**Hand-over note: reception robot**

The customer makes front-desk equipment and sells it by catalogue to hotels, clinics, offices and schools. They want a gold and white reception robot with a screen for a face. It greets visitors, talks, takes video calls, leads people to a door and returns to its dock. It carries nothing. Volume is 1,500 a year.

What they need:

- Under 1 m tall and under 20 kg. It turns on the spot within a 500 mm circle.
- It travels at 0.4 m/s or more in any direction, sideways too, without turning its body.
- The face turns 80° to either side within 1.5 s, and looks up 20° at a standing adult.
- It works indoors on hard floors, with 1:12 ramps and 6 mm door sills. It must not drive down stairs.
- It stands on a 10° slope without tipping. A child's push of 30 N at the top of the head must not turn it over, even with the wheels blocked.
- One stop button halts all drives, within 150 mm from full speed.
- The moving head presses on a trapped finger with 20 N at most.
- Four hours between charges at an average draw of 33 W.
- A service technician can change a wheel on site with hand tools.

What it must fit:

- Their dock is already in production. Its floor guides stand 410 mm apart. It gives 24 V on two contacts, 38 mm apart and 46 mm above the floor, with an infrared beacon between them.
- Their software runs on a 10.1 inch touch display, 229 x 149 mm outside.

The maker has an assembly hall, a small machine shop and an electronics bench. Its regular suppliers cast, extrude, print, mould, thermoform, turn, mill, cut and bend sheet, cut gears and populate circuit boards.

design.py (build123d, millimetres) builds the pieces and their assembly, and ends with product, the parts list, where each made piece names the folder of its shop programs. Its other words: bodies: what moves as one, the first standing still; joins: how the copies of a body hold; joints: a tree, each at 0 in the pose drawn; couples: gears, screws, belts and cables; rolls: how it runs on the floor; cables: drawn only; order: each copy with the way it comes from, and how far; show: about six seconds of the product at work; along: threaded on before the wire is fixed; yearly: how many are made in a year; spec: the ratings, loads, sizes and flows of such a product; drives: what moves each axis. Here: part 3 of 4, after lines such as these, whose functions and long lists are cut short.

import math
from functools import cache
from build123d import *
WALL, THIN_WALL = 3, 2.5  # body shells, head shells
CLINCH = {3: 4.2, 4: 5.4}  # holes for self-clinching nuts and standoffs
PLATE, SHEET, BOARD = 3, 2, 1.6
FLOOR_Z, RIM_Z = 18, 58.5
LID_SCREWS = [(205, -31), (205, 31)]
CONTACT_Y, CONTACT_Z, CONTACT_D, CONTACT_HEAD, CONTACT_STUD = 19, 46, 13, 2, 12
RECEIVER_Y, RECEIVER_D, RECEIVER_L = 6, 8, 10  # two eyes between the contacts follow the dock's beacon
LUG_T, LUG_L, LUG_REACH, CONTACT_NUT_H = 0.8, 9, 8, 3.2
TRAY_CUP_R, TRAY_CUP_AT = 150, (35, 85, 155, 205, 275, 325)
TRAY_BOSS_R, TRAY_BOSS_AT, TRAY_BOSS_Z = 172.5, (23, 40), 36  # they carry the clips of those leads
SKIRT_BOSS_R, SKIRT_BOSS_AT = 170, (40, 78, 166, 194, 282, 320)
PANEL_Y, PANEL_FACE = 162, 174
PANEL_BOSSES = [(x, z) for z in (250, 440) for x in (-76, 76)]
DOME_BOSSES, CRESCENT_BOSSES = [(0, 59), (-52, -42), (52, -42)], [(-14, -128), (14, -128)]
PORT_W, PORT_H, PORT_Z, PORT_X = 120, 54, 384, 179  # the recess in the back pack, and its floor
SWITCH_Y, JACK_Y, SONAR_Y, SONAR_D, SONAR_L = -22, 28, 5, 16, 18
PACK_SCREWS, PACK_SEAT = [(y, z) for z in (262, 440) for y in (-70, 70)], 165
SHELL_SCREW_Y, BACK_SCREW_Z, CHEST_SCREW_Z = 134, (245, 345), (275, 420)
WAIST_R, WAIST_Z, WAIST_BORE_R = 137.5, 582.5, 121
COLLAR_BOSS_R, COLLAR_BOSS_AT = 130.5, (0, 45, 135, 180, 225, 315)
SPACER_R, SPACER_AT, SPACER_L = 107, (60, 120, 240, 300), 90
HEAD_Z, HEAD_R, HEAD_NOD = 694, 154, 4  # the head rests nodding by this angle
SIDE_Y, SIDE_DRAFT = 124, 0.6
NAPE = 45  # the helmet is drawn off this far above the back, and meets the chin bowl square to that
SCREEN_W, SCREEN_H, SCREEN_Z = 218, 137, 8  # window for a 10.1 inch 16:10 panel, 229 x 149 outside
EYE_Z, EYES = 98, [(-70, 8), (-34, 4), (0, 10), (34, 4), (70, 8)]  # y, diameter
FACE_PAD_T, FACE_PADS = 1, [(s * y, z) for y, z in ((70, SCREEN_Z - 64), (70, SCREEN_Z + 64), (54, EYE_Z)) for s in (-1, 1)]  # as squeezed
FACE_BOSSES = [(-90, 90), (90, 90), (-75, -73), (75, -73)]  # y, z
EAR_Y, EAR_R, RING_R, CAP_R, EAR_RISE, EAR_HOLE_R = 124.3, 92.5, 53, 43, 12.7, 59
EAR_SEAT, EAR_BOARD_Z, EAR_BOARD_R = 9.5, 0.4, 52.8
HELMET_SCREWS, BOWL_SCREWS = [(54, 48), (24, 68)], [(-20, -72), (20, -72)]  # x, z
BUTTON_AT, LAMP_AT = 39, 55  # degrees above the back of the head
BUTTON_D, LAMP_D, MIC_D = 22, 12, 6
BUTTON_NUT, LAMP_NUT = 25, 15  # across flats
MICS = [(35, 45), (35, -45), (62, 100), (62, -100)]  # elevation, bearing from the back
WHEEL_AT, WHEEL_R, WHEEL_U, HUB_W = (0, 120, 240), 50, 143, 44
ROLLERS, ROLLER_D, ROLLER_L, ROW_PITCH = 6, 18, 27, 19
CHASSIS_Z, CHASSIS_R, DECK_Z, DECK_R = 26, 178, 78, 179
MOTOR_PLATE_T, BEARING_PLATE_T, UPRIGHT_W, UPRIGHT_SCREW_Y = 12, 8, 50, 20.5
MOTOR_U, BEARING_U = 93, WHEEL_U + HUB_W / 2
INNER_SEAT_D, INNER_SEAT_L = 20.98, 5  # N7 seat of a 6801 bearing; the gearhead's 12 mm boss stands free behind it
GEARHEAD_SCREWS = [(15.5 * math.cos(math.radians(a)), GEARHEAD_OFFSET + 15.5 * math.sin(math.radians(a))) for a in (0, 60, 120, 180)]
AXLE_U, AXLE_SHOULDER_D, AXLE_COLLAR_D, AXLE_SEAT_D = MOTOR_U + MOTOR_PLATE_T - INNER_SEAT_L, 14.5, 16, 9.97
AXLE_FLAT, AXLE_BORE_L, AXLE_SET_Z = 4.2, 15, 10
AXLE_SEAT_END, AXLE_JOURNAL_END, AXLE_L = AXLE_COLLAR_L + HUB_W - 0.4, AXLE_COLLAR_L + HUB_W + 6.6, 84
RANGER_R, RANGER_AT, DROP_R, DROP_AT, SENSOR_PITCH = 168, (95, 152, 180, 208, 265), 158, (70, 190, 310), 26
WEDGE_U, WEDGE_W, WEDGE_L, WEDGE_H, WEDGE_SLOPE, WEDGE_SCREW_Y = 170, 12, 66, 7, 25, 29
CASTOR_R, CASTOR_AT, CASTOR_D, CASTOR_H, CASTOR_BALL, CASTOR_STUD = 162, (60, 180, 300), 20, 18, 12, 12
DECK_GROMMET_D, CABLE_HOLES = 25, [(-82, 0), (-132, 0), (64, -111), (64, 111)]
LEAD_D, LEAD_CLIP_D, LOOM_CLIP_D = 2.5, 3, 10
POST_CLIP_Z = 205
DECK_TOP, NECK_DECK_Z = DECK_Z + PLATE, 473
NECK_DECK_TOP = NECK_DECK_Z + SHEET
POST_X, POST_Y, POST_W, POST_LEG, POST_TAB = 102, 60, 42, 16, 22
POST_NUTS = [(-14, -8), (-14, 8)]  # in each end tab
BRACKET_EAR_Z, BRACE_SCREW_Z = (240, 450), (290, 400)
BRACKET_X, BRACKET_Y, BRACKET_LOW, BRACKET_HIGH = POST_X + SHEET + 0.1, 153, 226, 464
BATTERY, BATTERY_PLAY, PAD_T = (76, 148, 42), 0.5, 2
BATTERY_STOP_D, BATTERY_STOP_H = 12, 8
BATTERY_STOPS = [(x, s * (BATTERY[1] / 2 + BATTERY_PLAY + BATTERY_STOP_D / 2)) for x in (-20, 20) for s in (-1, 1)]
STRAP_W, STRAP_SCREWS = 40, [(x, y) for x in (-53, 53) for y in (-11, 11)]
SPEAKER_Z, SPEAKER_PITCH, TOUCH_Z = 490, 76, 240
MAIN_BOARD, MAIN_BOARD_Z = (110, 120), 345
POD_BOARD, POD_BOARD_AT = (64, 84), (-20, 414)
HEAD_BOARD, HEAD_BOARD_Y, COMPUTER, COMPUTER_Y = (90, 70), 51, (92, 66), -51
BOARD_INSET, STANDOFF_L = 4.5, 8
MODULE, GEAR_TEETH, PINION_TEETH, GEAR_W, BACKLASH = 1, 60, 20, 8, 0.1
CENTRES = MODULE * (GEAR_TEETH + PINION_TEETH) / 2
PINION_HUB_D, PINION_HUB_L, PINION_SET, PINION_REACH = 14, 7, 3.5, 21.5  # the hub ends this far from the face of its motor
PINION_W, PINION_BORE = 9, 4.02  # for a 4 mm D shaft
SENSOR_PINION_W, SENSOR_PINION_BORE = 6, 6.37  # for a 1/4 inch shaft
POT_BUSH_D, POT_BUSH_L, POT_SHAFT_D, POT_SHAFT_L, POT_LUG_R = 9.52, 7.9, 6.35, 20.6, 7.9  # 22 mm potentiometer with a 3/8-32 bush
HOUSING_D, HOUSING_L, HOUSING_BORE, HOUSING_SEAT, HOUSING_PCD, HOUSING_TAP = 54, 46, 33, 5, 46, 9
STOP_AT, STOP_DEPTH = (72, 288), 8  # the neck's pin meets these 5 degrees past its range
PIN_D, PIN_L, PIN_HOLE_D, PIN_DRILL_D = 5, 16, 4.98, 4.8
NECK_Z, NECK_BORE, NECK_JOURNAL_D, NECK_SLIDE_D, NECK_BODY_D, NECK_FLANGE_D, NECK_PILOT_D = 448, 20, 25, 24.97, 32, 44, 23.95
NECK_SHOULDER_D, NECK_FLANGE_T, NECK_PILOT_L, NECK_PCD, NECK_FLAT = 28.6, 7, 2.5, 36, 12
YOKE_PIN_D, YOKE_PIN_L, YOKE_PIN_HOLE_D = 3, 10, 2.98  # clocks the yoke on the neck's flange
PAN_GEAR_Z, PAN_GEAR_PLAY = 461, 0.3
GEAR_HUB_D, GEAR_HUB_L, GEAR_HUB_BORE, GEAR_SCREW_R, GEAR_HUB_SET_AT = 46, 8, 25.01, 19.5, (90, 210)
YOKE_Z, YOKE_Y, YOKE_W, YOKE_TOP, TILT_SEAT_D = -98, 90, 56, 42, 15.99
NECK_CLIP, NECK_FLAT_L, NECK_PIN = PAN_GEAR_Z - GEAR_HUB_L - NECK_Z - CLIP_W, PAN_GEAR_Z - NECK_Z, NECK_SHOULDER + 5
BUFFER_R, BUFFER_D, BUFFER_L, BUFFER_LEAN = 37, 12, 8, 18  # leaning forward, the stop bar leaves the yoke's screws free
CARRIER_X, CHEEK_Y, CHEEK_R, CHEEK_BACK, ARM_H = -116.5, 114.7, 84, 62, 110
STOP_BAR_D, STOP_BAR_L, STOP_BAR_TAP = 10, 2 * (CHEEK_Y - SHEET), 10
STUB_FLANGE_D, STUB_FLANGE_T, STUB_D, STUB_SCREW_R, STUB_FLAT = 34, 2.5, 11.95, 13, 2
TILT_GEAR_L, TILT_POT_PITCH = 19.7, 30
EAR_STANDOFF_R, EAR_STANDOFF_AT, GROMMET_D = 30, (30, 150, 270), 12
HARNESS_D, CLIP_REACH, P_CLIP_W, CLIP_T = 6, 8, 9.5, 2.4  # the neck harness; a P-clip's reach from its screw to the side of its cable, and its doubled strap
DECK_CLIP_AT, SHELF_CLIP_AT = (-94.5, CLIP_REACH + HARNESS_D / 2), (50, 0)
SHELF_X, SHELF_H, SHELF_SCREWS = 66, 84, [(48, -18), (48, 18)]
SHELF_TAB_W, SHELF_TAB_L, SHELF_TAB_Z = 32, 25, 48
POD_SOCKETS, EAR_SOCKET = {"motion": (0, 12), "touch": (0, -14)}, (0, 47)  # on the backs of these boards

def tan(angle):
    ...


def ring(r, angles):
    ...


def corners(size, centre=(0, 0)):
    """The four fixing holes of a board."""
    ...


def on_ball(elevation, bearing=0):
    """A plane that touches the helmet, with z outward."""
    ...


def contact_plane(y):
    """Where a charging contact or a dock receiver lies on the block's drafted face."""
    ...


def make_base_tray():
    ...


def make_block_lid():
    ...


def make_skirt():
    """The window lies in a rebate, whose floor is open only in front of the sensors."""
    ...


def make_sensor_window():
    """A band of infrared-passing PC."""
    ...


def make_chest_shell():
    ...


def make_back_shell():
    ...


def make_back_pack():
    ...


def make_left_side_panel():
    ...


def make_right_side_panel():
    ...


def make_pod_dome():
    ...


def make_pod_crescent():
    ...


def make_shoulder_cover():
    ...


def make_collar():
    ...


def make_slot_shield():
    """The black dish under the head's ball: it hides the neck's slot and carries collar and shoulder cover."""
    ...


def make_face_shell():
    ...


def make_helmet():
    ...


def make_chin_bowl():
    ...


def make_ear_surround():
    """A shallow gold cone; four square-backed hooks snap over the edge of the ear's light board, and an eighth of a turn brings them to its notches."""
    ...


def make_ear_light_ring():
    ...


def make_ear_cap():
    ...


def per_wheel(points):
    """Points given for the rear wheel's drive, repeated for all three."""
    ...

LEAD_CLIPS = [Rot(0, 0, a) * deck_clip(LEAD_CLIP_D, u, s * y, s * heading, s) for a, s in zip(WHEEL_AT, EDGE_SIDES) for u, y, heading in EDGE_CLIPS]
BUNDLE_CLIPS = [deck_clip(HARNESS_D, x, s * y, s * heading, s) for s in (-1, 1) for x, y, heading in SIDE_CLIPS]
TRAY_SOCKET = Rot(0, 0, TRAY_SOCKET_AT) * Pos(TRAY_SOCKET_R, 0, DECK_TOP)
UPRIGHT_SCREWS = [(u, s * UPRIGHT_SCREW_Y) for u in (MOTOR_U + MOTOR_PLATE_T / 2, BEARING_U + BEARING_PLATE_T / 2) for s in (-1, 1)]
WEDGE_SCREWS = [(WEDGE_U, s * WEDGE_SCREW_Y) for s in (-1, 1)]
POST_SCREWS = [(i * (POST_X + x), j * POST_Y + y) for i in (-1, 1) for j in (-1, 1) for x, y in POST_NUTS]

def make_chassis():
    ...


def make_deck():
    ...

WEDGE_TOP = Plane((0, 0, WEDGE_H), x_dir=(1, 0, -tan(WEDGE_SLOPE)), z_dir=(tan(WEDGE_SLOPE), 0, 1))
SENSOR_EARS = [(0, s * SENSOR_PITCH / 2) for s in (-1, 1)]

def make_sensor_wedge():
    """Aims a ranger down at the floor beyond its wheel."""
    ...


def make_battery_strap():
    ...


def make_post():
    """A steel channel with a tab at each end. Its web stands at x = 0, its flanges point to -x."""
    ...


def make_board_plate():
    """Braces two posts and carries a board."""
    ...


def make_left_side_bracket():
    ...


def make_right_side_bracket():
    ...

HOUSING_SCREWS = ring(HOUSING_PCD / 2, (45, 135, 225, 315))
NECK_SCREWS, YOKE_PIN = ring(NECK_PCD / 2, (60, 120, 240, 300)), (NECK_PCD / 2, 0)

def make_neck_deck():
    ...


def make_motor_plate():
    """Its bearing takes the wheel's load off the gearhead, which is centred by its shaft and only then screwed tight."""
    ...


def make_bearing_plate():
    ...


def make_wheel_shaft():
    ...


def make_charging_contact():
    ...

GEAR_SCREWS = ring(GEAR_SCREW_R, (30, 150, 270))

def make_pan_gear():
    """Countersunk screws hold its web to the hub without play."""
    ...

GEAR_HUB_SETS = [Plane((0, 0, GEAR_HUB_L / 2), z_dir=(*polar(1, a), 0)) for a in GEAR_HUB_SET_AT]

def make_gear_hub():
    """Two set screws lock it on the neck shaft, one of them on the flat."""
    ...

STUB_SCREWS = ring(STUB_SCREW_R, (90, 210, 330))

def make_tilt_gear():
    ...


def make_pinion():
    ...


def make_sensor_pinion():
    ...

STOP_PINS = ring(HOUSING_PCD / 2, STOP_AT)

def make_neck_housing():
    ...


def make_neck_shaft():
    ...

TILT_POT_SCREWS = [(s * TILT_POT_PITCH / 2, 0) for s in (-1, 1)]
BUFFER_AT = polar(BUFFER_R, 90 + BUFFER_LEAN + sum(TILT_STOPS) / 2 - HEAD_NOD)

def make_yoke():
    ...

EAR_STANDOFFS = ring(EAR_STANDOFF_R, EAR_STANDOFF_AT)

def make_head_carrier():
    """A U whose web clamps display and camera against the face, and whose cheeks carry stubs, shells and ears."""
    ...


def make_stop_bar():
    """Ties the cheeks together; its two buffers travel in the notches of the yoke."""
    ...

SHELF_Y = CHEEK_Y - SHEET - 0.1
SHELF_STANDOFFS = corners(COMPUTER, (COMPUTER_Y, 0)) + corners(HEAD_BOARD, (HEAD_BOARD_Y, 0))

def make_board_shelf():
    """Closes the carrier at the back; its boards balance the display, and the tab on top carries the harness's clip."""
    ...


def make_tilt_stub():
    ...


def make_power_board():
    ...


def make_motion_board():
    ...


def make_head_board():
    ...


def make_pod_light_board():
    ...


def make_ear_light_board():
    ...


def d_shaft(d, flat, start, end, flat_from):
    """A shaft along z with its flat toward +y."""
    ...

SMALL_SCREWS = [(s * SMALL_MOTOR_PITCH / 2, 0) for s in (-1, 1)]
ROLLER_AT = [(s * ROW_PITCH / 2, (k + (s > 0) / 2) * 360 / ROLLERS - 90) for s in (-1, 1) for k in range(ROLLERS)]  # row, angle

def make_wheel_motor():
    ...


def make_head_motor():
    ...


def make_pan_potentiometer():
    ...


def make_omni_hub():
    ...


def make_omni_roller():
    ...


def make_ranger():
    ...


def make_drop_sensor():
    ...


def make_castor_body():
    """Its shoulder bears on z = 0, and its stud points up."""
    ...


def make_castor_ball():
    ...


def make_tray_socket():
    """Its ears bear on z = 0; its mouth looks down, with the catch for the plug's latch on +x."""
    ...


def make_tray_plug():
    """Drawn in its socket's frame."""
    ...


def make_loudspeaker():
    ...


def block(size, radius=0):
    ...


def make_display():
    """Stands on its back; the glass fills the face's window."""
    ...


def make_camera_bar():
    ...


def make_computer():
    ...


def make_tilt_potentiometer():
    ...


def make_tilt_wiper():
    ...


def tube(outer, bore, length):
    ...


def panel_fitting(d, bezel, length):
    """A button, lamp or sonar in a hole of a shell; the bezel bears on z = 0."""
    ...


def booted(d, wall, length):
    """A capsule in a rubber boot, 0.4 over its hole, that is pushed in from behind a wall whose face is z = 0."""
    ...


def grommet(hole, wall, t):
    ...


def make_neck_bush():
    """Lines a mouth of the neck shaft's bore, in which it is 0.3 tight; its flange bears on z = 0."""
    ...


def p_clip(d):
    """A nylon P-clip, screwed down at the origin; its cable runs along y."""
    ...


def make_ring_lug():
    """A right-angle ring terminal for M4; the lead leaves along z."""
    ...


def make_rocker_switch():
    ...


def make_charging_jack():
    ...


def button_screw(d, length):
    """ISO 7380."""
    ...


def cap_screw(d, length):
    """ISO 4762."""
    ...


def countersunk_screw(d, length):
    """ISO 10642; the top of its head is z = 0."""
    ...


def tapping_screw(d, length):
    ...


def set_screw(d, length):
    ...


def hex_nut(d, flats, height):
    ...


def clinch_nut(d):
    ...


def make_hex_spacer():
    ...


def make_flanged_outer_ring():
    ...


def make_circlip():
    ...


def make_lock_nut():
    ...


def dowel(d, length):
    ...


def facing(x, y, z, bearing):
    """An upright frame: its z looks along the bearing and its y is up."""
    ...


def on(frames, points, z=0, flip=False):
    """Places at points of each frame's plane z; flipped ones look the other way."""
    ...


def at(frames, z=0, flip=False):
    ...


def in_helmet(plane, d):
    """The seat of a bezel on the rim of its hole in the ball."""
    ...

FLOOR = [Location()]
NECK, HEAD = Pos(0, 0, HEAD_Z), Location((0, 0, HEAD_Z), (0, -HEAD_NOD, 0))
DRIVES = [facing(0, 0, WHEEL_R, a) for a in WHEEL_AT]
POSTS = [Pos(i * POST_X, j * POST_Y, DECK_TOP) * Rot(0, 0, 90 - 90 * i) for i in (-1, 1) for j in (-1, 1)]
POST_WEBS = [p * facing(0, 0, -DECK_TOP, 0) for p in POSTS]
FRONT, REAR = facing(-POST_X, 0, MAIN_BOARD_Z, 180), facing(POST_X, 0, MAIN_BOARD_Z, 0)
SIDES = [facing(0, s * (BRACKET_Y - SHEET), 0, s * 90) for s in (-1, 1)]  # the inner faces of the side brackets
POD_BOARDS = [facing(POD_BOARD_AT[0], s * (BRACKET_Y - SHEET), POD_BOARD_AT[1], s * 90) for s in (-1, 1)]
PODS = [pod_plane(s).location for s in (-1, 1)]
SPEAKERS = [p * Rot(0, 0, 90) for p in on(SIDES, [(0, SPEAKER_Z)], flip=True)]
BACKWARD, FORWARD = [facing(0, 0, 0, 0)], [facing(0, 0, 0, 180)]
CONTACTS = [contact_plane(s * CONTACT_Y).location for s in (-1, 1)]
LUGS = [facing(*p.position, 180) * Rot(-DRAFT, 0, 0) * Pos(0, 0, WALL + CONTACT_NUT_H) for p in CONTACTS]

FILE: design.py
RANGERS, DROPS = [Rot(0, 0, a) * Pos(RANGER_R, 0, DECK_TOP) for a in RANGER_AT], [Rot(0, 0, a) * Pos(DROP_R, 0, CHASSIS_Z + PLATE) for a in DROP_AT]
WEDGES = [p * Pos(0, 0, DECK_TOP) for p in per_wheel([(WEDGE_U, 0)])]
EDGE_SENSORS = [p * WEDGE_TOP.location for p in WEDGES]
PAN_MOTOR, PAN_POT = (Pos(s * CENTRES, 0, NECK_DECK_TOP) * Rot(180, 0, 90) for s in (1, -1))
TILT_MOTOR = NECK * facing(0, PLATE - YOKE_Y, -CENTRES, -90)
TILT_POT = NECK * facing(0, YOKE_Y - PLATE, 0, -90)
# each small shaft is turned so that a gap of its pinion meets a tooth of the gear
SPINDLES = [PAN_MOTOR * Rot(0, 0, 180 / PINION_TEETH), PAN_POT * Rot(0, 0, 180 / PINION_TEETH), TILT_MOTOR * Rot(0, 0, (180 - HEAD_NOD * GEAR_TEETH) / PINION_TEETH)]
CHEEKS = [HEAD * facing(0, s * (CHEEK_Y - SHEET), 0, s * 90) for s in (-1, 1)]  # the inner faces of the carrier's cheeks
EARS = at(CHEEKS, EAR_Y - CHEEK_Y + SHEET)
WEB = [HEAD * facing(CARRIER_X, 0, 0, 180)]
SHELF = [HEAD * facing(SHELF_X - SHEET, 0, 0, 0)]
TRUNNIONS = [NECK * facing(0, s * YOKE_Y, 0, s * 90) for s in (-1, 1)]
CLIPS = [Pos(*DECK_CLIP_AT, NECK_DECK_Z) * Rot(180, 0, -90), HEAD * Pos(*SHELF_CLIP_AT, SHELF_TAB_Z) * Rot(0, 0, -90)]
POST_CLIPS = [web * Pos(0, POST_CLIP_Z) * Rot(0, 0, turn) for web, turn in zip(POST_WEBS, (0, 180, 180, 0))]  # each holds its cable toward the middle
TRAY_CLIPS = [Rot(0, 0, a) * Pos(TRAY_BOSS_R, 0, TRAY_BOSS_Z) * Rot(0, 0, 180) for a in TRAY_BOSS_AT]
CASTORS = [Rot(0, 0, a) * Pos(CASTOR_R, 0, CHASSIS_Z) for a in CASTOR_AT]
BOARD_TOP = STANDOFF_L + BOARD


def both_cheeks(points, z, flip=False):
    """Places at the same x and z on the left and the right cheek."""
    return on(CHEEKS[:1], points, z, flip) + on(CHEEKS[1:], [(-x, y) for x, y in points], z, flip)


def set_screw_seat(spindle, r):
    return spindle * Pos(0, r, PINION_REACH - PINION_HUB_L + PINION_SET) * Rot(-90, 0, 0)


def shell_seats(points, way):
    """Screws on the flat sides of a head shell that is drawn along way."""
    depths = [x * math.cos(math.radians(way)) + z * math.sin(math.radians(way)) for x, z in points]
    return [HEAD * facing(x, s * (SIDE_Y - d * tan(SIDE_DRAFT) + 0.03), z, s * 90) for s in (-1, 1) for (x, z), d in zip(points, depths)]


PLACES = {
    # wheel drives
    "Motor plate": [p * Rot(0, 180, 0) for p in at(DRIVES, MOTOR_U + MOTOR_PLATE_T)],
    "Motor bearing inner ring": at(DRIVES, AXLE_U),
    "Motor bearing outer ring": at(DRIVES, AXLE_U),
    "Wheel motor": at(DRIVES, MOTOR_U),
    "Wheel motor shaft": at(DRIVES, MOTOR_U),
    "Gearhead screw": on(DRIVES, GEARHEAD_SCREWS, MOTOR_U + MOTOR_PLATE_T),
    "Wheel shaft": at(DRIVES, AXLE_U),
    "Shaft set screw, thread lock": [p * Pos(0, 2.5 + 5, AXLE_U + AXLE_SET_Z) * Rot(-90, 0, 0) for p in DRIVES],
    "Omni wheel hub": at(DRIVES, WHEEL_U),
    "Omni wheel roller": [p * Pos(0, 0, WHEEL_U + row) * Rot(0, 0, a) * Pos(WHEEL_R - ROLLER_D / 2, 0) for p in DRIVES for row, a in ROLLER_AT],
    "Wheel bearing inner ring": at(DRIVES, BEARING_U),
    "Wheel bearing outer ring": at(DRIVES, BEARING_U),
    "Bearing plate": at(DRIVES, BEARING_U),
    "Wheel washer": at(DRIVES, BEARING_U + 7),
    "Wheel nut": at(DRIVES, BEARING_U + 7 + 1.6),
    # base
    "Deck": FLOOR,
    "Battery stop": on(FLOOR, BATTERY_STOPS, DECK_TOP),
    "Battery stop screw, thread lock": on(FLOOR, BATTERY_STOPS, DECK_TOP + BATTERY_STOP_H),
    "Deck grommet": on(FLOOR, CABLE_HOLES, DECK_Z),
    "Sensor wedge": WEDGES,
    "Wedge screw": at(per_wheel(WEDGE_SCREWS), DECK_Z, True),
    "Edge sensor": EDGE_SENSORS,
    "Edge sensor screw": on(EDGE_SENSORS, SENSOR_EARS, 2),
    "Lead clip": LEAD_CLIPS,
    "Bundle clip": BUNDLE_CLIPS,
    "Deck clip screw": at(LEAD_CLIPS + BUNDLE_CLIPS, CLIP_T),
    "Tray socket": [TRAY_SOCKET],
    "Socket screw": on([TRAY_SOCKET], SENSOR_EARS, 2),
    "Tray plug": [TRAY_SOCKET],
    "Chassis": FLOOR,
    "Castor": CASTORS,
    "Castor ball": at(CASTORS, CASTOR_BALL / 2 - CASTOR_H),
    "Castor nut": at(CASTORS, PLATE),
    "Tray nut": on(FLOOR, ring(TRAY_CUP_R, TRAY_CUP_AT), CHASSIS_Z + PLATE),
    "Chassis screw, thread lock": at(per_wheel(UPRIGHT_SCREWS), CHASSIS_Z, True),
    "Drop sensor": DROPS,
    "Drop sensor screw": on(DROPS, SENSOR_EARS, 2),
    "Ranger": RANGERS,
    "Ranger screw": on(RANGERS, SENSOR_EARS, 2),
    "Battery": at(FLOOR, DECK_TOP),
    "Battery pad": at(FLOOR, DECK_TOP + BATTERY[2]),
    "Battery strap": at(FLOOR, DECK_TOP),
    "Strap screw": on(FLOOR, STRAP_SCREWS, DECK_TOP + SHEET),
    "Skirt": FLOOR,
    "Sensor window": FLOOR,
    "Skirt screw": on(FLOOR, ring(SKIRT_BOSS_R, SKIRT_BOSS_AT), DECK_Z, True),
    "Base tray": FLOOR,
    "Charging contact": CONTACTS,
    "Contact nut": at(CONTACTS, -WALL, True),
    "Contact lug": LUGS,
    "Lug nut": at(LUGS, LUG_T),
    "Dock receiver": [contact_plane(s * RECEIVER_Y).location for s in (-1, 1)],
    "Tray clip": TRAY_CLIPS,
    "Tray clip screw": at(TRAY_CLIPS, CLIP_T),
    "Block lid": FLOOR,
    "Lid screw": on(FLOOR, LID_SCREWS, RIM_Z - 11, True),
    "Tray screw": on(FLOOR, ring(TRAY_CUP_R, TRAY_CUP_AT), CHASSIS_Z - WALL, True),
    # frame
    "Post": POSTS,
    "Post foot nut": on(POSTS, POST_NUTS, SHEET),
    "Post head nut": on(POSTS, POST_NUTS, NECK_DECK_Z - DECK_TOP - SHEET, True),
    "Post web nut": on(POST_WEBS, [(0, z) for z in BRACKET_EAR_Z + BRACE_SCREW_Z], -SHEET, True),
    "Post clip nut": at(POST_CLIPS, -SHEET, True),
    "Loom clip": POST_CLIPS[:2],
    "Cable clip": POST_CLIPS[2:],
    "Post clip screw": at(POST_CLIPS, CLIP_T),
    "Post foot screw": on(FLOOR, POST_SCREWS, DECK_Z, True),
    "Post head screw": on(FLOOR, POST_SCREWS, NECK_DECK_TOP),
    "Board plate": [FRONT, REAR],
    "Board plate screw": on(POST_WEBS, [(0, z) for z in BRACE_SCREW_Z], SHEET),
    "Main standoff": on([FRONT, REAR], corners(MAIN_BOARD)),
    "Motion board": at([FRONT], STANDOFF_L),
    "Power board": at([REAR], STANDOFF_L),
    "Main board screw": on([FRONT, REAR], corners(MAIN_BOARD), BOARD_TOP),
    # sides
    "Left side bracket": FLOOR,
    "Right side bracket": FLOOR,
    "Bracket nut": on(BACKWARD, [(s * SHELL_SCREW_Y, z) for s in (-1, 1) for z in BACK_SCREW_Z], BRACKET_X - SHEET, True),
    "Bracket screw": on(POST_WEBS[::2] + POST_WEBS[1::2], [(0, z) for z in BRACKET_EAR_Z], BRACKET_X - POST_X),
    "Pod standoff": on(POD_BOARDS, corners(POD_BOARD)),
    "Pod light board": at(POD_BOARDS, STANDOFF_L),
    "Pod board screw": on(POD_BOARDS, corners(POD_BOARD), BOARD_TOP),
    "Loudspeaker": SPEAKERS,
    "Speaker nut": on(SPEAKERS, [(0, s * SPEAKER_PITCH / 2) for s in (-1, 1)], -SHEET, True),
    "Speaker screw": on(SPEAKERS, [(0, s * SPEAKER_PITCH / 2) for s in (-1, 1)], 2),
    "Left side panel": FLOOR,
    "Right side panel": FLOOR,
    "Panel screw": on(SIDES, PANEL_BOSSES, flip=True),
    "Touch sensor": on(SIDES, [(0, TOUCH_Z)], PANEL_FACE - WALL - BRACKET_Y + SHEET, True),
    "Pod dome": PODS,
    "Pod crescent": PODS,

    "Pod screw": on(PODS, DOME_BOSSES + CRESCENT_BOSSES, -WALL, True),
    # chest, back and collar
    "Chest shell": FLOOR,
    "Chest screw": on(BACKWARD, [(s * SHELL_SCREW_Y, z) for s in (-1, 1) for z in CHEST_SCREW_Z], SHEET - BRACKET_X),
    "Back shell": FLOOR,
    "Back screw": on(BACKWARD, [(s * SHELL_SCREW_Y, z) for s in (-1, 1) for z in BACK_SCREW_Z], BRACKET_X + WALL),
    "Back pack": FLOOR,
    "Pack screw": on(BACKWARD, PACK_SCREWS, PACK_SEAT - WALL, True),
    "Main switch": on(BACKWARD, [(SWITCH_Y, PORT_Z)], PORT_X),
    "Charging jack": on(BACKWARD, [(JACK_Y, PORT_Z)], PORT_X),
    "Jack nut": on(BACKWARD, [(JACK_Y, PORT_Z)], PORT_X - WALL, True),
    "Rear sonar": on(BACKWARD, [(SONAR_Y, PORT_Z)], PORT_X),
    "Sonar nut": on(BACKWARD, [(SONAR_Y, PORT_Z)], PORT_X - WALL, True),
    "Collar": FLOOR,
    "Slot shield": FLOOR,
    "Shoulder cover": FLOOR,
    "Collar screw": on(FLOOR, ring(COLLAR_BOSS_R, COLLAR_BOSS_AT), WAIST_Z - WALL, True),
    "Hex spacer": on(FLOOR, ring(SPACER_R, SPACER_AT), NECK_DECK_TOP),
    "Spacer nut": on(FLOOR, ring(SPACER_R, SPACER_AT), NECK_DECK_Z, True),
    "Shield screw": on(FLOOR, ring(SPACER_R, SPACER_AT), NECK_DECK_TOP + SPACER_L + THIN_WALL),
    # pan
    "Neck deck": FLOOR,
    "Neck housing": at(FLOOR, NECK_DECK_TOP),
    "Housing screw": on(FLOOR, HOUSING_SCREWS, NECK_DECK_Z, True),
    "Neck bearing inner ring": at(FLOOR, NECK_DECK_TOP + HOUSING_SEAT - 7) + at(FLOOR, NECK_DECK_TOP + HOUSING_L - 7),
    "Neck bearing outer ring": at(FLOOR, NECK_DECK_TOP + HOUSING_SEAT - 7) + at(FLOOR, NECK_DECK_TOP + HOUSING_L - 7),
    "Stop pin": on(FLOOR, STOP_PINS, NECK_DECK_TOP + HOUSING_L - STOP_DEPTH),
    "Neck shaft": at(FLOOR, NECK_Z),
    "Neck pin": [facing(-NECK_BORE / 2, 0, NECK_Z + NECK_PIN, 180)],
    "Yoke pin": on([NECK], [YOKE_PIN], YOKE_Z - NECK_FLANGE_T + 1),
    "Pan gear": at(FLOOR, PAN_GEAR_Z),
    "Gear hub": at(FLOOR, PAN_GEAR_Z - GEAR_HUB_L),
    "Hub screw, thread lock": on(FLOOR, GEAR_SCREWS, PAN_GEAR_Z + WALL),
    "Hub set screw, thread lock": [Pos(0, 0, PAN_GEAR_Z - GEAR_HUB_L) * p.offset(r + 10).location for p, r in zip(GEAR_HUB_SETS, (NECK_FLAT, NECK_SLIDE_D / 2))],
    "Circlip": at(FLOOR, PAN_GEAR_Z - GEAR_HUB_L - 1.2),
    "Head motor": [PAN_MOTOR, TILT_MOTOR],
    "Head motor shaft": SPINDLES[::2],
    "Pan potentiometer": [PAN_POT],
    "Pan potentiometer shaft": at(SPINDLES[1:2], -8),
    "Potentiometer nut": at([PAN_POT], SHEET),
    "Pan drive screw, thread lock": on([PAN_MOTOR], SMALL_SCREWS, SHEET),
    "Pinion": at(SPINDLES[::2], PINION_REACH - PINION_HUB_L - PINION_W),
    "Pinion set screw, thread lock": [set_screw_seat(p, 1.5 + 5) for p in SPINDLES[::2]],
    "Sensor pinion": at(SPINDLES[1:2], PINION_REACH - PINION_HUB_L - SENSOR_PINION_W),
    "Sensor set screw, thread lock": [set_screw_seat(SPINDLES[1], POT_SHAFT_D / 2 + 4)],
    "Neck bush": at(FLOOR, NECK_Z, True) + at([NECK], YOKE_Z + NECK_PILOT_L),
    "Harness clip": CLIPS,
    "Clip nut": at(CLIPS, -SHEET, True),
    "Clip screw": at(CLIPS, CLIP_T),
    # tilt
    "Yoke": [NECK],
    "Yoke screw, thread lock": on([NECK], NECK_SCREWS, YOKE_Z + PLATE),
    "Tilt motor screw": on([TILT_MOTOR], SMALL_SCREWS, PLATE),
    "Tilt bearing outer ring": TRUNNIONS,
    "Tilt bearing inner ring": at(TRUNNIONS, -3.9),
    "Tilt potentiometer": [TILT_POT],
    "Tilt potentiometer wiper": [CHEEKS[1] * Pos(0, 0, YOKE_Y - PLATE - 3.5 - CHEEK_Y + SHEET) * Rot(0, 180, 0)],
    "Potentiometer screw": on([TILT_POT], TILT_POT_SCREWS, -PLATE, True),
    "Head carrier": [HEAD],
    "Tilt gear": at(CHEEKS[:1], -TILT_GEAR_L),
    "Tilt stub": [p * Pos(0, 0, SHEET) * Rot(0, 180, 0) for p in CHEEKS],
    "Gear screw": on(CHEEKS[:1], STUB_SCREWS, SHEET + STUB_FLANGE_T),
    "Stub nut": on(CHEEKS[1:], STUB_SCREWS, flip=True),
    "Stub screw": on(CHEEKS[1:], STUB_SCREWS, SHEET + STUB_FLANGE_T),
    "Stop bar": both_cheeks([BUFFER_AT], 0, True)[1:],
    "Stop buffer": both_cheeks([BUFFER_AT], YOKE_Y - (PLATE - BUFFER_L) / 2 - CHEEK_Y + SHEET, True),
    "Stop screw, thread lock": both_cheeks([BUFFER_AT], SHEET),
    # head
    "Face shell": [HEAD],
    "Display": on(WEB, [(0, SCREEN_Z)], FACE_PAD_T),
    "Camera bar": on(WEB, [(0, EYE_Z)], FACE_PAD_T),
    "Face pad": on(WEB, FACE_PADS, FACE_PAD_T, True),
    "Face screw": on(WEB, FACE_BOSSES, -SHEET, True),
    "Board shelf": [HEAD],
    "Shelf nut": both_cheeks(SHELF_SCREWS, SHELF_Y - CHEEK_Y, True),
    "Shelf screw": both_cheeks(SHELF_SCREWS, SHEET),
    "Shelf standoff": on(SHELF, SHELF_STANDOFFS),
    "Computer": on(SHELF, [(COMPUTER_Y, 0)], STANDOFF_L),
    "Head board": on(SHELF, [(HEAD_BOARD_Y, 0)], STANDOFF_L),
    "Head board screw": on(SHELF, SHELF_STANDOFFS, BOARD_TOP),
    "Shell standoff": both_cheeks(HELMET_SCREWS + BOWL_SCREWS, 0),
    "Chin bowl": [HEAD],
    "Bowl screw": shell_seats(BOWL_SCREWS, -90),
    "Helmet": [HEAD],
    "Helmet screw": shell_seats(HELMET_SCREWS, NAPE),
    "Power button": [in_helmet(on_ball(BUTTON_AT), BUTTON_D)],
    "Button nut": at([HEAD * on_ball(BUTTON_AT).location], math.sqrt((HEAD_R - THIN_WALL) ** 2 - BUTTON_NUT**2 / 4) - HEAD_R, True),
    "Status lamp": [in_helmet(on_ball(LAMP_AT), LAMP_D)],
    "Lamp nut": at([HEAD * on_ball(LAMP_AT).location], math.sqrt((HEAD_R - THIN_WALL) ** 2 - LAMP_NUT**2 / 4) - HEAD_R, True),
    "Microphone": [HEAD * on_ball(*m).location for m in MICS],
    "Grommet": on(CHEEKS, [EAR_SOCKET]),
    "Ear standoff": on(CHEEKS, EAR_STANDOFFS),
    "Ear light board": at(EARS, EAR_BOARD_Z),
    "Ear board screw": on(EARS, EAR_STANDOFFS, EAR_BOARD_Z + BOARD),
    "Ear surround": EARS,
    "Ear light ring": EARS,
    "Ear cap": EARS,
}


def placed(name, piece):
    return [place * piece for place in PLACES[name]]


if __name__ == "__main__":
    assembly = Compound(children=[
        *placed("Motor plate", make_motor_plate()),  # Motor plate
        *placed("Motor bearing inner ring", tube(14.9, 12, INNER_SEAT_L)),  # Motor bearing inner ring
        *placed("Motor bearing outer ring", tube(21, 15.4, INNER_SEAT_L)),  # Motor bearing outer ring
        *placed("Wheel motor", make_wheel_motor()),  # Wheel motor
        *placed("Wheel motor shaft", d_shaft(6, 2.5, -8, 21, 7)),  # Wheel motor shaft
        *placed("Gearhead screw", button_screw(3, 16)),  # Gearhead screw
        *placed("Wheel shaft", make_wheel_shaft()),  # Wheel shaft
        *placed("Shaft set screw, thread lock", set_screw(4, 5)),  # Shaft set screw, thread lock
        *placed("Omni wheel hub", make_omni_hub()),  # Omni wheel hub
        *placed("Omni wheel roller", make_omni_roller()),  # Omni wheel roller
        *placed("Wheel bearing inner ring", tube(12.5, 8, 7)),  # Wheel bearing inner ring
        *placed("Wheel bearing outer ring", tube(22, 13, 7)),  # Wheel bearing outer ring
        *placed("Bearing plate", make_bearing_plate()),  # Bearing plate
        *placed("Wheel washer", tube(12, 6.4, 1.6)),  # Wheel washer
        *placed("Wheel nut", make_lock_nut()),  # Wheel nut
        *placed("Deck", make_deck()),  # Deck
        *placed("Battery stop", tube(BATTERY_STOP_D, 3.2, BATTERY_STOP_H)),  # Battery stop
        *placed("Battery stop screw, thread lock", button_screw(3, 12)),  # Battery stop screw, thread lock
        *placed("Deck grommet", grommet(DECK_GROMMET_D, PLATE, 2)),  # Deck grommet
        *placed("Sensor wedge", make_sensor_wedge()),  # Sensor wedge
        *placed("Wedge screw", button_screw(3, 8)),  # Wedge screw
        *placed("Edge sensor", make_ranger()),  # Edge sensor
        *placed("Edge sensor screw", button_screw(3, 8)),  # Edge sensor screw
        *placed("Lead clip", p_clip(LEAD_CLIP_D)),  # Lead clip
        *placed("Bundle clip", p_clip(HARNESS_D)),  # Bundle clip
        *placed("Deck clip screw", button_screw(3, 6)),  # Deck clip screw
        *placed("Tray socket", make_tray_socket()),  # Tray socket
        *placed("Socket screw", button_screw(3, 6)),  # Socket screw
        *placed("Tray plug", make_tray_plug()),  # Tray plug
        *placed("Chassis", make_chassis()),  # Chassis
        *placed("Castor", make_castor_body()),  # Castor
        *placed("Castor ball", make_castor_ball()),  # Castor ball
        *placed("Castor nut", make_lock_nut()),  # Castor nut
        *placed("Tray nut", clinch_nut(4)),  # Tray nut
        *placed("Chassis screw, thread lock", cap_screw(4, 55)),  # Chassis screw, thread lock
        *placed("Drop sensor", make_drop_sensor()),  # Drop sensor
        *placed("Drop sensor screw", button_screw(3, 6)),  # Drop sensor screw
        *placed("Ranger", make_ranger()),  # Ranger
        *placed("Ranger screw", button_screw(3, 6)),  # Ranger screw
        *placed("Battery", block(BATTERY, 8)),  # Battery
        *placed("Battery pad", block((BATTERY[0] - 10, STRAP_W, 1.4 * PAD_T))),  # Battery pad
        *placed("Battery strap", make_battery_strap()),  # Battery strap
        *placed("Strap screw", button_screw(3, 6)),  # Strap screw
        *placed("Skirt", make_skirt()),  # Skirt
        *placed("Sensor window", make_sensor_window()),  # Sensor window
        *placed("Skirt screw", tapping_screw(3.5, 13)),  # Skirt screw
        *placed("Base tray", make_base_tray()),  # Base tray
        *placed("Charging contact", make_charging_contact()),  # Charging contact
        *placed("Contact nut", hex_nut(4, 7, CONTACT_NUT_H)),  # Contact nut
        *placed("Contact lug", make_ring_lug()),  # Contact lug
        *placed("Lug nut", hex_nut(4, 7, CONTACT_NUT_H)),  # Lug nut
        *placed("Dock receiver", booted(RECEIVER_D, WALL, RECEIVER_L)),  # Dock receiver
        *placed("Tray clip", p_clip(HARNESS_D)),  # Tray clip
        *placed("Tray clip screw", tapping_screw(2.9, 9.5)),  # Tray clip screw
        *placed("Block lid", make_block_lid()),  # Block lid
        *placed("Lid screw", tapping_screw(2.9, 9.5)),  # Lid screw
        *placed("Tray screw", button_screw(4, 10)),  # Tray screw
        *placed("Post", make_post()),  # Post
        *placed("Post foot nut", clinch_nut(4)),  # Post foot nut
        *placed("Post head nut", clinch_nut(4)),  # Post head nut
        *placed("Post web nut", clinch_nut(4)),  # Post web nut
        *placed("Post clip nut", clinch_nut(3)),  # Post clip nut
        *placed("Loom clip", p_clip(LOOM_CLIP_D)),  # Loom clip
        *placed("Cable clip", p_clip(HARNESS_D)),  # Cable clip
        *placed("Post clip screw", button_screw(3, 8)),  # Post clip screw
        *placed("Post foot screw", button_screw(4, 8)),  # Post foot screw
        *placed("Post head screw", button_screw(4, 8)),  # Post head screw
        *placed("Board plate", make_board_plate()),  # Board plate
        *placed("Board plate screw", button_screw(4, 8)),  # Board plate screw
        *placed("Main standoff", tube(CLINCH[3], 3, STANDOFF_L)),  # Main standoff
        *placed("Motion board", make_motion_board()),  # Motion board
        *placed("Power board", make_power_board()),  # Power board
        *placed("Main board screw", button_screw(3, 6)),  # Main board screw
        *placed("Left side bracket", make_left_side_bracket()),  # Left side bracket
        *placed("Right side bracket", make_right_side_bracket()),  # Right side bracket
        *placed("Bracket nut", clinch_nut(4)),  # Bracket nut
        *placed("Bracket screw", button_screw(4, 8)),  # Bracket screw
        *placed("Pod standoff", tube(CLINCH[3], 3, STANDOFF_L)),  # Pod standoff
        *placed("Pod light board", make_pod_light_board()),  # Pod light board
        *placed("Pod board screw", button_screw(3, 6)),  # Pod board screw
        *placed("Loudspeaker", make_loudspeaker()),  # Loudspeaker
        *placed("Speaker nut", clinch_nut(3)),  # Speaker nut
        *placed("Speaker screw", button_screw(3, 6)),  # Speaker screw
        *placed("Left side panel", make_left_side_panel()),  # Left side panel
        *placed("Right side panel", make_right_side_panel()),  # Right side panel
        *placed("Panel screw", tapping_screw(3.5, 13)),  # Panel screw
        *placed("Touch sensor", block((60, 40, 3), 3)),  # Touch sensor
        *placed("Pod dome", make_pod_dome()),  # Pod dome
        *placed("Pod crescent", make_pod_crescent()),  # Pod crescent
        *placed("Pod screw", tapping_screw(2.9, 9.5)),  # Pod screw
        *placed("Chest shell", make_chest_shell()),  # Chest shell
        *placed("Chest screw", tapping_screw(3.5, 13)),  # Chest screw
        *placed("Back shell", make_back_shell()),  # Back shell
        *placed("Back screw", button_screw(4, 8)),  # Back screw
        *placed("Back pack", make_back_pack()),  # Back pack
        *placed("Pack screw", tapping_screw(2.9, 9.5)),  # Pack screw
        *placed("Main switch", make_rocker_switch()),  # Main switch
        *placed("Charging jack", make_charging_jack()),  # Charging jack
        *placed("Jack nut", hex_nut(8, 13, 4)),  # Jack nut
        *placed("Rear sonar", panel_fitting(SONAR_D, SONAR_D + 3, SONAR_L)),  # Rear sonar
        *placed("Sonar nut", hex_nut(SONAR_D, 19, 3)),  # Sonar nut
        *placed("Collar", make_collar()),  # Collar
        *placed("Slot shield", make_slot_shield()),  # Slot shield
        *placed("Shoulder cover", make_shoulder_cover()),  # Shoulder cover
        *placed("Collar screw", tapping_screw(2.9, 9.5)),  # Collar screw
        *placed("Hex spacer", make_hex_spacer()),  # Hex spacer
        *placed("Spacer nut", clinch_nut(4)),  # Spacer nut
        *placed("Shield screw", button_screw(4, 8)),  # Shield screw
        *placed("Neck deck", make_neck_deck()),  # Neck deck
        *placed("Neck housing", make_neck_housing()),  # Neck housing
        *placed("Housing screw", button_screw(4, 10)),  # Housing screw
        *placed("Neck bearing inner ring", tube(28.8, 25, 7)),  # Neck bearing inner ring
        *placed("Neck bearing outer ring", tube(37, 29.3, 7)),  # Neck bearing outer ring
        *placed("Stop pin", dowel(PIN_D, PIN_L)),  # Stop pin
        *placed("Neck shaft", make_neck_shaft()),  # Neck shaft
        *placed("Neck pin", dowel(PIN_D, PIN_L)),  # Neck pin
        *placed("Yoke pin", dowel(YOKE_PIN_D, YOKE_PIN_L)),  # Yoke pin
        *placed("Pan gear", make_pan_gear()),  # Pan gear
        *placed("Gear hub", make_gear_hub()),  # Gear hub
        *placed("Hub screw, thread lock", countersunk_screw(3, 10)),  # Hub screw, thread lock
        *placed("Hub set screw, thread lock", set_screw(4, 10)),  # Hub set screw, thread lock
        *placed("Circlip", make_circlip()),  # Circlip
        *placed("Head motor", make_head_motor()),  # Head motor
        *placed("Head motor shaft", d_shaft(4, 1.5, -8, 20, 6)),  # Head motor shaft
        *placed("Pan potentiometer", make_pan_potentiometer()),  # Pan potentiometer
        *placed("Pan potentiometer shaft", dowel(POT_SHAFT_D, POT_SHAFT_L + 8)),  # Pan potentiometer shaft
        *placed("Potentiometer nut", hex_nut(POT_BUSH_D, 12.7, 2.4)),  # Potentiometer nut
        *placed("Pan drive screw, thread lock", button_screw(3, 6)),  # Pan drive screw, thread lock
        *placed("Pinion", make_pinion()),  # Pinion
        *placed("Pinion set screw, thread lock", set_screw(3, 5)),  # Pinion set screw, thread lock
        *placed("Sensor pinion", make_sensor_pinion()),  # Sensor pinion
        *placed("Sensor set screw, thread lock", set_screw(3, 4)),  # Sensor set screw, thread lock
        *placed("Neck bush", make_neck_bush()),  # Neck bush
        *placed("Harness clip", p_clip(HARNESS_D)),  # Harness clip
        *placed("Clip nut", clinch_nut(3)),  # Clip nut
        *placed("Clip screw", button_screw(3, 8)),  # Clip screw
        *placed("Yoke", make_yoke()),  # Yoke
        *placed("Yoke screw, thread lock", button_screw(3, 10)),  # Yoke screw, thread lock
        *placed("Tilt motor screw", button_screw(3, 6)),  # Tilt motor screw
        *placed("Tilt bearing outer ring", make_flanged_outer_ring()),  # Tilt bearing outer ring
        *placed("Tilt bearing inner ring", tube(10.6, 8, 5)),  # Tilt bearing inner ring
        *placed("Tilt potentiometer", make_tilt_potentiometer()),  # Tilt potentiometer
        *placed("Tilt potentiometer wiper", make_tilt_wiper()),  # Tilt potentiometer wiper
        *placed("Potentiometer screw", button_screw(3, 8)),  # Potentiometer screw
        *placed("Head carrier", make_head_carrier()),  # Head carrier
        *placed("Tilt gear", make_tilt_gear()),  # Tilt gear
        *placed("Tilt stub", make_tilt_stub()),  # Tilt stub
        *placed("Gear screw", tapping_screw(2.9, 13)),  # Gear screw
        *placed("Stub nut", clinch_nut(3)),  # Stub nut
        *placed("Stub screw", button_screw(3, 8)),  # Stub screw
        *placed("Stop bar", make_stop_bar()),  # Stop bar
        *placed("Stop buffer", tube(BUFFER_D, STOP_BAR_D - 0.4, BUFFER_L)),  # Stop buffer
        *placed("Stop screw, thread lock", button_screw(4, 10)),  # Stop screw, thread lock
        *placed("Face shell", make_face_shell()),  # Face shell
        *placed("Display", make_display()),  # Display
        *placed("Camera bar", make_camera_bar()),  # Camera bar
        *placed("Face pad", block((40, 10, 1.4 * FACE_PAD_T))),  # Face pad
        *placed("Face screw", tapping_screw(2.9, 9.5)),  # Face screw
        *placed("Board shelf", make_board_shelf()),  # Board shelf
        *placed("Shelf nut", clinch_nut(3)),  # Shelf nut
        *placed("Shelf screw", button_screw(3, 6)),  # Shelf screw
        *placed("Shelf standoff", tube(CLINCH[3], 3, STANDOFF_L)),  # Shelf standoff
        *placed("Computer", make_computer()),  # Computer
        *placed("Head board", make_head_board()),  # Head board
        *placed("Head board screw", button_screw(3, 6)),  # Head board screw
        *placed("Shell standoff", tube(CLINCH[3], 3, STANDOFF_L)),  # Shell standoff
        *placed("Chin bowl", make_chin_bowl()),  # Chin bowl
        *placed("Bowl screw", button_screw(3, 8)),  # Bowl screw
        *placed("Helmet", make_helmet()),  # Helmet
        *placed("Helmet screw", button_screw(3, 8)),  # Helmet screw
        *placed("Power button", panel_fitting(BUTTON_D, BUTTON_D + 3, 22)),  # Power button
        *placed("Button nut", hex_nut(BUTTON_D, BUTTON_NUT, 3)),  # Button nut
        *placed("Status lamp", panel_fitting(LAMP_D, LAMP_D + 3, 18)),  # Status lamp
        *placed("Lamp nut", hex_nut(LAMP_D, LAMP_NUT, 3)),  # Lamp nut
        *placed("Microphone", booted(MIC_D, THIN_WALL + 0.07, 7)),  # Microphone
        *placed("Grommet", grommet(GROMMET_D, SHEET, 1.5)),  # Grommet
        *placed("Ear standoff", tube(CLINCH[3], 3, 12)),  # Ear standoff
        *placed("Ear light board", make_ear_light_board()),  # Ear light board
        *placed("Ear board screw", button_screw(3, 6)),  # Ear board screw
        *placed("Ear surround", make_ear_surround()),  # Ear surround
        *placed("Ear light ring", make_ear_light_ring()),  # Ear light ring
        *placed("Ear cap", make_ear_cap()),  # Ear cap
    ])


# ================================================================ pieces
def thread(d, start, end, male=False, pitch=None):
    return {"male": male, "d": d, "pitch": pitch or {3: 0.5, 4: 0.7, 6: 1}[d], "from": list(start), "to": list(end)}


def tapped(d, points, start, end):
    return [thread(d, (*p, start), (*p, end)) for p in points]


def made(folder, material, finish, threads=()):
    return {"folder": folder, "material": material, "finish": finish} | ({"threads": threads} if threads else {})


def unit(name, finish, material, grams, threads=()):
    return {"bought": name, "finish": finish, "material": material, "grams": grams} | ({"threads": threads} if threads else {})


GOLD, WHITE = "#b9a474 paint", "white plastic"
STEEL, TURNED_STEEL, BRASS, ACETAL = "galvanised steel DX51D", "free-cutting steel 11SMnPb30", "brass C360", "acetal (POM)"
ALUMINIUM, ALUMINIUM_SHEET = "aluminium 6061-T6", "aluminium 5052-H32"
WHEEL_MOTOR = "DC gear motor 37 mm, 12 V 20 W, 50:1, 120 rpm free, 2.2 ohm, with Hall encoder and a six-way socket"
HEAD_MOTOR = "DC gear motor 25 mm, 12 V 3 W, 100:1, 4 mm D shaft 20 long"
OMNI_WHEEL, TILT_BEARING = "omni wheel 100 mm, double row, with polyurethane rollers 85 Shore A", "flanged ball bearing F688, 8 x 16 x 5"
RANGER = "infrared time-of-flight ranger, 8 x 8 zones over 60 x 60 degrees, I2C, 5 V 80 mA, 3.5 m"
CASTOR, CLIP_6 = "ball transfer unit, 12 mm ball, M6 stud, 250 N", "nylon P-clip for a 6 mm cable"
DOWEL = "hardened dowel pin ISO 8734, 5 m6 x 16"
PAN_SENSOR, TILT_SENSOR = "three-turn potentiometer 10k, 22 mm, 3/8-32 bush and 1/4 inch shaft", "hollow-shaft potentiometer 10k"
WHEEL_SHAFT_THREADS = [thread(6, (0, 0, AXLE_L), (0, 0, AXLE_JOURNAL_END + 1.5), True), thread(4, (0, AXLE_COLLAR_D / 2, AXLE_SET_Z), (0, 3, AXLE_SET_Z))]

PIECES = {
    "Motor plate": made("motor_plate", ALUMINIUM, "aluminium"),
    "Motor bearing inner ring": {"bought": "BEARING 6801"},
    "Motor bearing outer ring": {"bought": "BEARING 6801"},
    "Wheel motor": unit(WHEEL_MOTOR, "steel", "steel", 215, tapped(3, GEARHEAD_SCREWS, 0, -5)),
    "Wheel motor shaft": unit(WHEEL_MOTOR, "steel", "steel", 6),
    "Gearhead screw": {"bought": "ISO7380 M3x16"},
    "Wheel shaft": made("wheel_shaft", TURNED_STEEL, "blackened steel", WHEEL_SHAFT_THREADS),
    "Shaft set screw, thread lock": {"bought": "ISO4026 M4x5"},
    "Omni wheel hub": unit(OMNI_WHEEL, "black plastic", "PA6-GF30", 170),
    "Omni wheel roller": unit(OMNI_WHEEL, "grey plastic", "TPU", 8),
    "Wheel bearing inner ring": {"bought": "BEARING 608"},
    "Wheel bearing outer ring": {"bought": "BEARING 608"},
    "Bearing plate": made("bearing_plate", ALUMINIUM, "aluminium"),
    "Wheel washer": {"bought": "ISO7089 M6"},
    "Wheel nut": {"bought": "ISO7040 M6"},
    "Deck": made("deck", STEEL, "zinc steel"),
    "Battery stop": unit("nylon spacer 3.2 x 12 x 8", "white plastic", "PA6", 1),
    "Battery stop screw, thread lock": {"bought": "ISO7380 M3x12"},
    "Deck grommet": unit("rubber grommet 21 mm for a 25 mm hole", "black rubber", "rubber", 3) | {"flexible": True},
    "Sensor wedge": made("sensor_wedge", ALUMINIUM, "aluminium"),
    "Wedge screw": {"bought": "ISO7380 M3x8"},
    "Edge sensor": unit(RANGER, "black plastic", "ABS", 5),
    "Edge sensor screw": {"bought": "ISO7380 M3x8"},
    "Lead clip": unit("nylon P-clip for a 3 mm cable", "black plastic", "PA6", 0.5),
    "Bundle clip": unit(CLIP_6, "black plastic", "PA6", 0.7),
    "Deck clip screw": {"bought": "ISO7380 M3x6"},
    "Tray socket": unit("six-way panel socket with screw ears, 4.2 mm pitch, 9 A", "white plastic", "PA6", 4),
    "Socket screw": {"bought": "ISO7380 M3x6"},
    "Tray plug": unit("six-way latching plug, 4.2 mm pitch, 9 A", "white plastic", "PA6", 3),
    "Chassis": made("chassis", STEEL, "zinc steel"),
    "Castor": unit(CASTOR, "zinc steel", "steel", 26, [thread(6, (0, 0, CASTOR_STUD), (0, 0, 1.5), True)]),
    "Castor ball": unit(CASTOR, "steel", "bearing steel 100Cr6", 7),
    "Castor nut": {"bought": "ISO7040 M6"},
    "Tray nut": {"bought": "CLINCH M4"},
    "Chassis screw, thread lock": {"bought": "ISO4762 M4x55"},
    "Drop sensor": unit("infrared drop sensor 5 V 20 mA, with a logic output and a three-way socket", "black plastic", "ABS", 5),
    "Drop sensor screw": {"bought": "ISO7380 M3x6"},
    "Ranger": unit(RANGER, "black plastic", "ABS", 5),
    "Ranger screw": {"bought": "ISO7380 M3x6"},
    "Battery": unit("lithium-ion battery pack 14.8 V 10 Ah with protection board and thermistor", "blue plastic", "PVC", 860),
    "Battery pad": unit("self-adhesive foam pad", "black rubber", "foam", 1),
    "Battery strap": made("battery_strap", STEEL, "zinc steel"),
    "Strap screw": {"bought": "ISO7380 M3x6"},
    "Skirt": made("skirt", "ABS", GOLD),
    "Sensor window": made("sensor_window", "PC", "black plastic"),
    "Skirt screw": {"bought": "TAPPING 3.5x13"},
    "Base tray": made("base_tray", "PC-ABS", WHITE),
    "Charging contact": made("charging_contact", BRASS, "nickel", [thread(4, (0, 0, -CONTACT_STUD), (0, 0, -1.5), True)]),
    "Contact nut": {"bought": "ISO4032 M4"},
    "Contact lug": unit("right-angle ring terminal M4", "nickel", "copper", 1),
    "Lug nut": {"bought": "ISO4032 M4"},
    "Dock receiver": unit("infrared receiver 38 kHz, 5 V 1 mA, in a rubber boot", "black rubber", "rubber", 1.5),
    "Tray clip": unit(CLIP_6, "black plastic", "PA6", 0.7),
    "Tray clip screw": {"bought": "TAPPING 2.9x9.5"},
    "Block lid": made("block_lid", "PC-ABS", WHITE),
    "Lid screw": {"bought": "TAPPING 2.9x9.5"},
    "Tray screw": {"bought": "ISO7380 M4x10"},
    "Post": made("post", STEEL, "zinc steel"),
    "Post foot nut": {"bought": "CLINCH M4"},
    "Post head nut": {"bought": "CLINCH M4"},
    "Post web nut": {"bought": "CLINCH M4"},
    "Post clip nut": {"bought": "CLINCH M3"},
    "Loom clip": unit("nylon P-clip for a 10 mm cable", "black plastic", "PA6", 1),
    "Cable clip": unit(CLIP_6, "black plastic", "PA6", 0.7),
    "Post clip screw": {"bought": "ISO7380 M3x8"},
    "Post foot screw": {"bought": "ISO7380 M4x8"},
    "Post head screw": {"bought": "ISO7380 M4x8"},
    "Board plate": made("board_plate", ALUMINIUM_SHEET, "aluminium"),
    "Board plate screw": {"bought": "ISO7380 M4x8"},
    "Main standoff": {"bought": "STANDOFF M3x8"},
    "Motion board": made("motion_board", "FR4", "green plastic"),
    "Power board": made("power_board", "FR4", "green plastic"),
    "Main board screw": {"bought": "ISO7380 M3x6"},
    "Left side bracket": made("left_side_bracket", ALUMINIUM_SHEET, "aluminium"),
    "Right side bracket": made("right_side_bracket", ALUMINIUM_SHEET, "aluminium"),
    "Bracket nut": {"bought": "CLINCH M4"},
    "Bracket screw": {"bought": "ISO7380 M4x8"},
    "Pod standoff": {"bought": "STANDOFF M3x8"},
    "Pod light board": made("pod_light_board", "FR4", WHITE),
    "Pod board screw": {"bought": "ISO7380 M3x6"},
    "Loudspeaker": unit("boxed loudspeaker 8 ohm 3 W", "black plastic", "ABS", 55),
    "Speaker nut": {"bought": "CLINCH M3"},
    "Speaker screw": {"bought": "ISO7380 M3x6"},
    "Left side panel": made("left_side_panel", "ABS", WHITE),
    "Right side panel": made("right_side_panel", "ABS", WHITE),
    "Panel screw": {"bought": "TAPPING 3.5x13"},
    "Touch sensor": unit("self-adhesive capacitive touch sensor 5 V 2 mA", "copper", "FR4", 6),
    "Pod dome": made("pod_dome", "PC", WHITE),
    "Pod crescent": made("pod_crescent", "ABS", GOLD),
    "Pod screw": {"bought": "TAPPING 2.9x9.5"},
    "Chest shell": made("chest_shell", "ABS", GOLD),
    "Chest screw": {"bought": "TAPPING 3.5x13"},
    "Back shell": made("back_shell", "ABS", GOLD),
    "Back screw": {"bought": "ISO7380 M4x8"},
    "Back pack": made("back_pack", "ABS", GOLD),
    "Pack screw": {"bought": "TAPPING 2.9x9.5"},
    "Main switch": {"bought": "SWITCH rocker"},
    "Charging jack": {"bought": "JACK 5.5x2.1"},
    "Jack nut": {"bought": "ISO4035 M8x1"},
    "Rear sonar": unit("ultrasonic ranger M16 with a pulse-width output, 5 V 20 mA, 2 m", "black plastic", "ABS", 8, [thread(SONAR_D, (0, 0, 0), (0, 0, -12), True, 1)]),
    "Sonar nut": unit("panel nut M16 x 1", "nickel", "brass", 2, [thread(SONAR_D, (0, 0, 0), (0, 0, 3), pitch=1)]),
    "Collar": made("collar", "ABS", WHITE),
    "Slot shield": made("slot_shield", "ABS", "black plastic"),
    "Shoulder cover": made("shoulder_cover", "ABS", WHITE),
    "Collar screw": {"bought": "TAPPING 2.9x9.5"},
    "Hex spacer": unit("hexagon spacer M4 x 90, male and female", "zinc steel", "steel", 30, [thread(4, (0, 0, 0), (0, 0, -6), True), thread(4, (0, 0, SPACER_L), (0, 0, SPACER_L - 10))]),
    "Spacer nut": {"bought": "CLINCH M4"},
    "Shield screw": {"bought": "ISO7380 M4x8"},
    "Neck deck": made("neck_deck", STEEL, "zinc steel"),
    "Neck housing": made("neck_housing", ALUMINIUM, "aluminium"),
    "Housing screw": {"bought": "ISO7380 M4x10"},
    "Neck bearing inner ring": {"bought": "BEARING 6805"},
    "Neck bearing outer ring": {"bought": "BEARING 6805"},
    "Stop pin": unit(DOWEL, "steel", "bearing steel 100Cr6", 2.4),
    "Neck shaft": made("neck_shaft", ALUMINIUM, "aluminium"),
    "Neck pin": unit(DOWEL, "steel", "bearing steel 100Cr6", 2.4),
    "Yoke pin": unit("hardened dowel pin ISO 8734, 3 m6 x 10", "steel", "bearing steel 100Cr6", 0.5),
    "Pan gear": made("pan_gear", ACETAL, WHITE),
    "Gear hub": made("gear_hub", ALUMINIUM, "aluminium"),
    "Hub screw, thread lock": {"bought": "ISO10642 M3x10"},
    "Hub set screw, thread lock": {"bought": "ISO4026 M4x10"},
    "Circlip": unit("circlip DIN 471 25 x 1.2", "blackened steel", "spring steel", 2) | {"flexible": True},
    "Head motor": unit(HEAD_MOTOR, "steel", "steel", 92, tapped(3, SMALL_SCREWS, 0, -5)),
    "Head motor shaft": unit(HEAD_MOTOR, "steel", "steel", 2.5),
    "Pan potentiometer": unit(PAN_SENSOR, "blue plastic", "PA6", 14, [thread(POT_BUSH_D, (0, 0, 0), (0, 0, POT_BUSH_L), True, 25.4 / 32)]),
    "Pan potentiometer shaft": unit(PAN_SENSOR, "steel", "steel", 7),
    "Potentiometer nut": unit("panel nut 3/8-32", "nickel", "brass", 1.4, [thread(POT_BUSH_D, (0, 0, 0), (0, 0, 2.4), pitch=25.4 / 32)]),
    "Pan drive screw, thread lock": {"bought": "ISO7380 M3x6"},
    "Pinion": made("pinion", BRASS, "brass"),
    "Pinion set screw, thread lock": {"bought": "ISO4026 M3x5"},
    "Sensor pinion": made("sensor_pinion", BRASS, "brass"),
    "Sensor set screw, thread lock": {"bought": "ISO4026 M3x4"},

    "Neck bush": unit("rubber cable bush 16 mm for a 20 mm bore", "black rubber", "rubber", 1.5),
    "Harness clip": unit(CLIP_6, "black plastic", "PA6", 0.7),
    "Clip nut": {"bought": "CLINCH M3"},
    "Clip screw": {"bought": "ISO7380 M3x8"},
    "Yoke": made("yoke", ALUMINIUM_SHEET, "aluminium"),
    "Yoke screw, thread lock": {"bought": "ISO7380 M3x10"},
    "Tilt motor screw": {"bought": "ISO7380 M3x6"},
    "Tilt bearing outer ring": unit(TILT_BEARING, "steel", "steel", 3),
    "Tilt bearing inner ring": unit(TILT_BEARING, "steel", "steel", 1.5),
    "Tilt potentiometer": unit(TILT_SENSOR, "black plastic", "PA6", 7, tapped(3, TILT_POT_SCREWS, 0, 6)),
    "Tilt potentiometer wiper": unit(TILT_SENSOR, "white plastic", "PA6", 1),
    "Potentiometer screw": {"bought": "ISO7380 M3x8"},
    "Head carrier": made("head_carrier", ALUMINIUM_SHEET, "aluminium"),
    "Tilt gear": made("tilt_gear", ACETAL, WHITE),
    "Tilt stub": made("tilt_stub", TURNED_STEEL, "blackened steel"),
    "Gear screw": {"bought": "TAPPING 2.9x13"},
    "Stub nut": {"bought": "CLINCH M3"},
    "Stub screw": {"bought": "ISO7380 M3x8"},
    "Stop bar": made("stop_bar", ALUMINIUM, "aluminium", [thread(4, (0, 0, 0), (0, 0, STOP_BAR_TAP)), thread(4, (0, 0, STOP_BAR_L), (0, 0, STOP_BAR_L - STOP_BAR_TAP))]),
    "Stop buffer": unit("polyurethane sleeve 9.6 x 12 x 8, 90 Shore A", "black rubber", "polyurethane rubber", 0.4),
    "Stop screw, thread lock": {"bought": "ISO7380 M4x10"},
    "Face shell": made("face_shell", "ABS", WHITE),
    "Display": unit("touch display 10.1 inch 1280 x 800, 5 V 4 W", "black plastic", "glass", 340),
    "Camera bar": unit("USB depth and colour camera bar 5 V 1.5 W", "black plastic", "ABS", 35),
    "Face pad": unit("self-adhesive foam strip", "black rubber", "foam", 0.1),
    "Face screw": {"bought": "TAPPING 2.9x9.5"},
    "Board shelf": made("board_shelf", ALUMINIUM_SHEET, "aluminium"),
    "Shelf nut": {"bought": "CLINCH M3"},
    "Shelf screw": {"bought": "ISO7380 M3x6"},
    "Shelf standoff": {"bought": "STANDOFF M3x8"},
    "Computer": unit("single-board computer with Wi-Fi, four microphone inputs and heat sink, 5 V 6 W", "dark green plastic", "FR4", 85),
    "Head board": made("head_board", "FR4", "green plastic"),
    "Head board screw": {"bought": "ISO7380 M3x6"},
    "Shell standoff": {"bought": "STANDOFF M3x8"},
    "Chin bowl": made("chin_bowl", "ABS", GOLD),
    "Bowl screw": {"bought": "ISO7380 M3x8"},
    "Helmet": made("helmet", "ABS", GOLD),
    "Helmet screw": {"bought": "ISO7380 M3x8"},
    "Power button": unit("latching push button 22 mm, two poles, 24 V 1 A", "#b9a474 paint", "aluminium", 14, [thread(BUTTON_D, (0, 0, 0), (0, 0, -14), True, 1)]),
    "Button nut": unit("panel nut M22 x 1", "nickel", "brass", 3, [thread(BUTTON_D, (0, 0, 0), (0, 0, 3), pitch=1)]),
    "Status lamp": unit("LED panel lamp 12 mm, 5 V 20 mA", "#d6d86a plastic", "PC", 4, [thread(LAMP_D, (0, 0, 0), (0, 0, -12), True, 1)]),
    "Lamp nut": unit("panel nut M12 x 1", "nickel", "brass", 2, [thread(LAMP_D, (0, 0, 0), (0, 0, 3), pitch=1)]),
    "Microphone": unit("electret microphone 3 V in a rubber boot", "black rubber", "rubber", 1),
    "Grommet": unit("rubber grommet 9 mm for a 12 mm hole", "black rubber", "rubber", 0.6) | {"flexible": True},
    "Ear standoff": {"bought": "STANDOFF M3x12"},
    "Ear light board": made("ear_light_board", "FR4", WHITE),
    "Ear board screw": {"bought": "ISO7380 M3x6"},
    "Ear surround": made("ear_surround", "ABS", GOLD),
    "Ear light ring": made("ear_light_ring", "PC", WHITE),
    "Ear cap": made("ear_cap", "ABS", WHITE),
}


# ================================================================ bodies and joins
def copies(*names, part=(0, 1)):
    """The copies of these pieces; part (k, n) takes the kth of n equal shares of each."""
    k, n = part
    return [f"{name}-{i + 1}" for name in names for i in range(k * len(PLACES[name]) // n, (k + 1) * len(PLACES[name]) // n)]


def joined(how, names, hosts):
    """Shares the copies of each piece out evenly among the hosts."""
    return [[copy, host, how] for k, host in enumerate(hosts) for copy in copies(*names, part=(k, len(hosts)))]
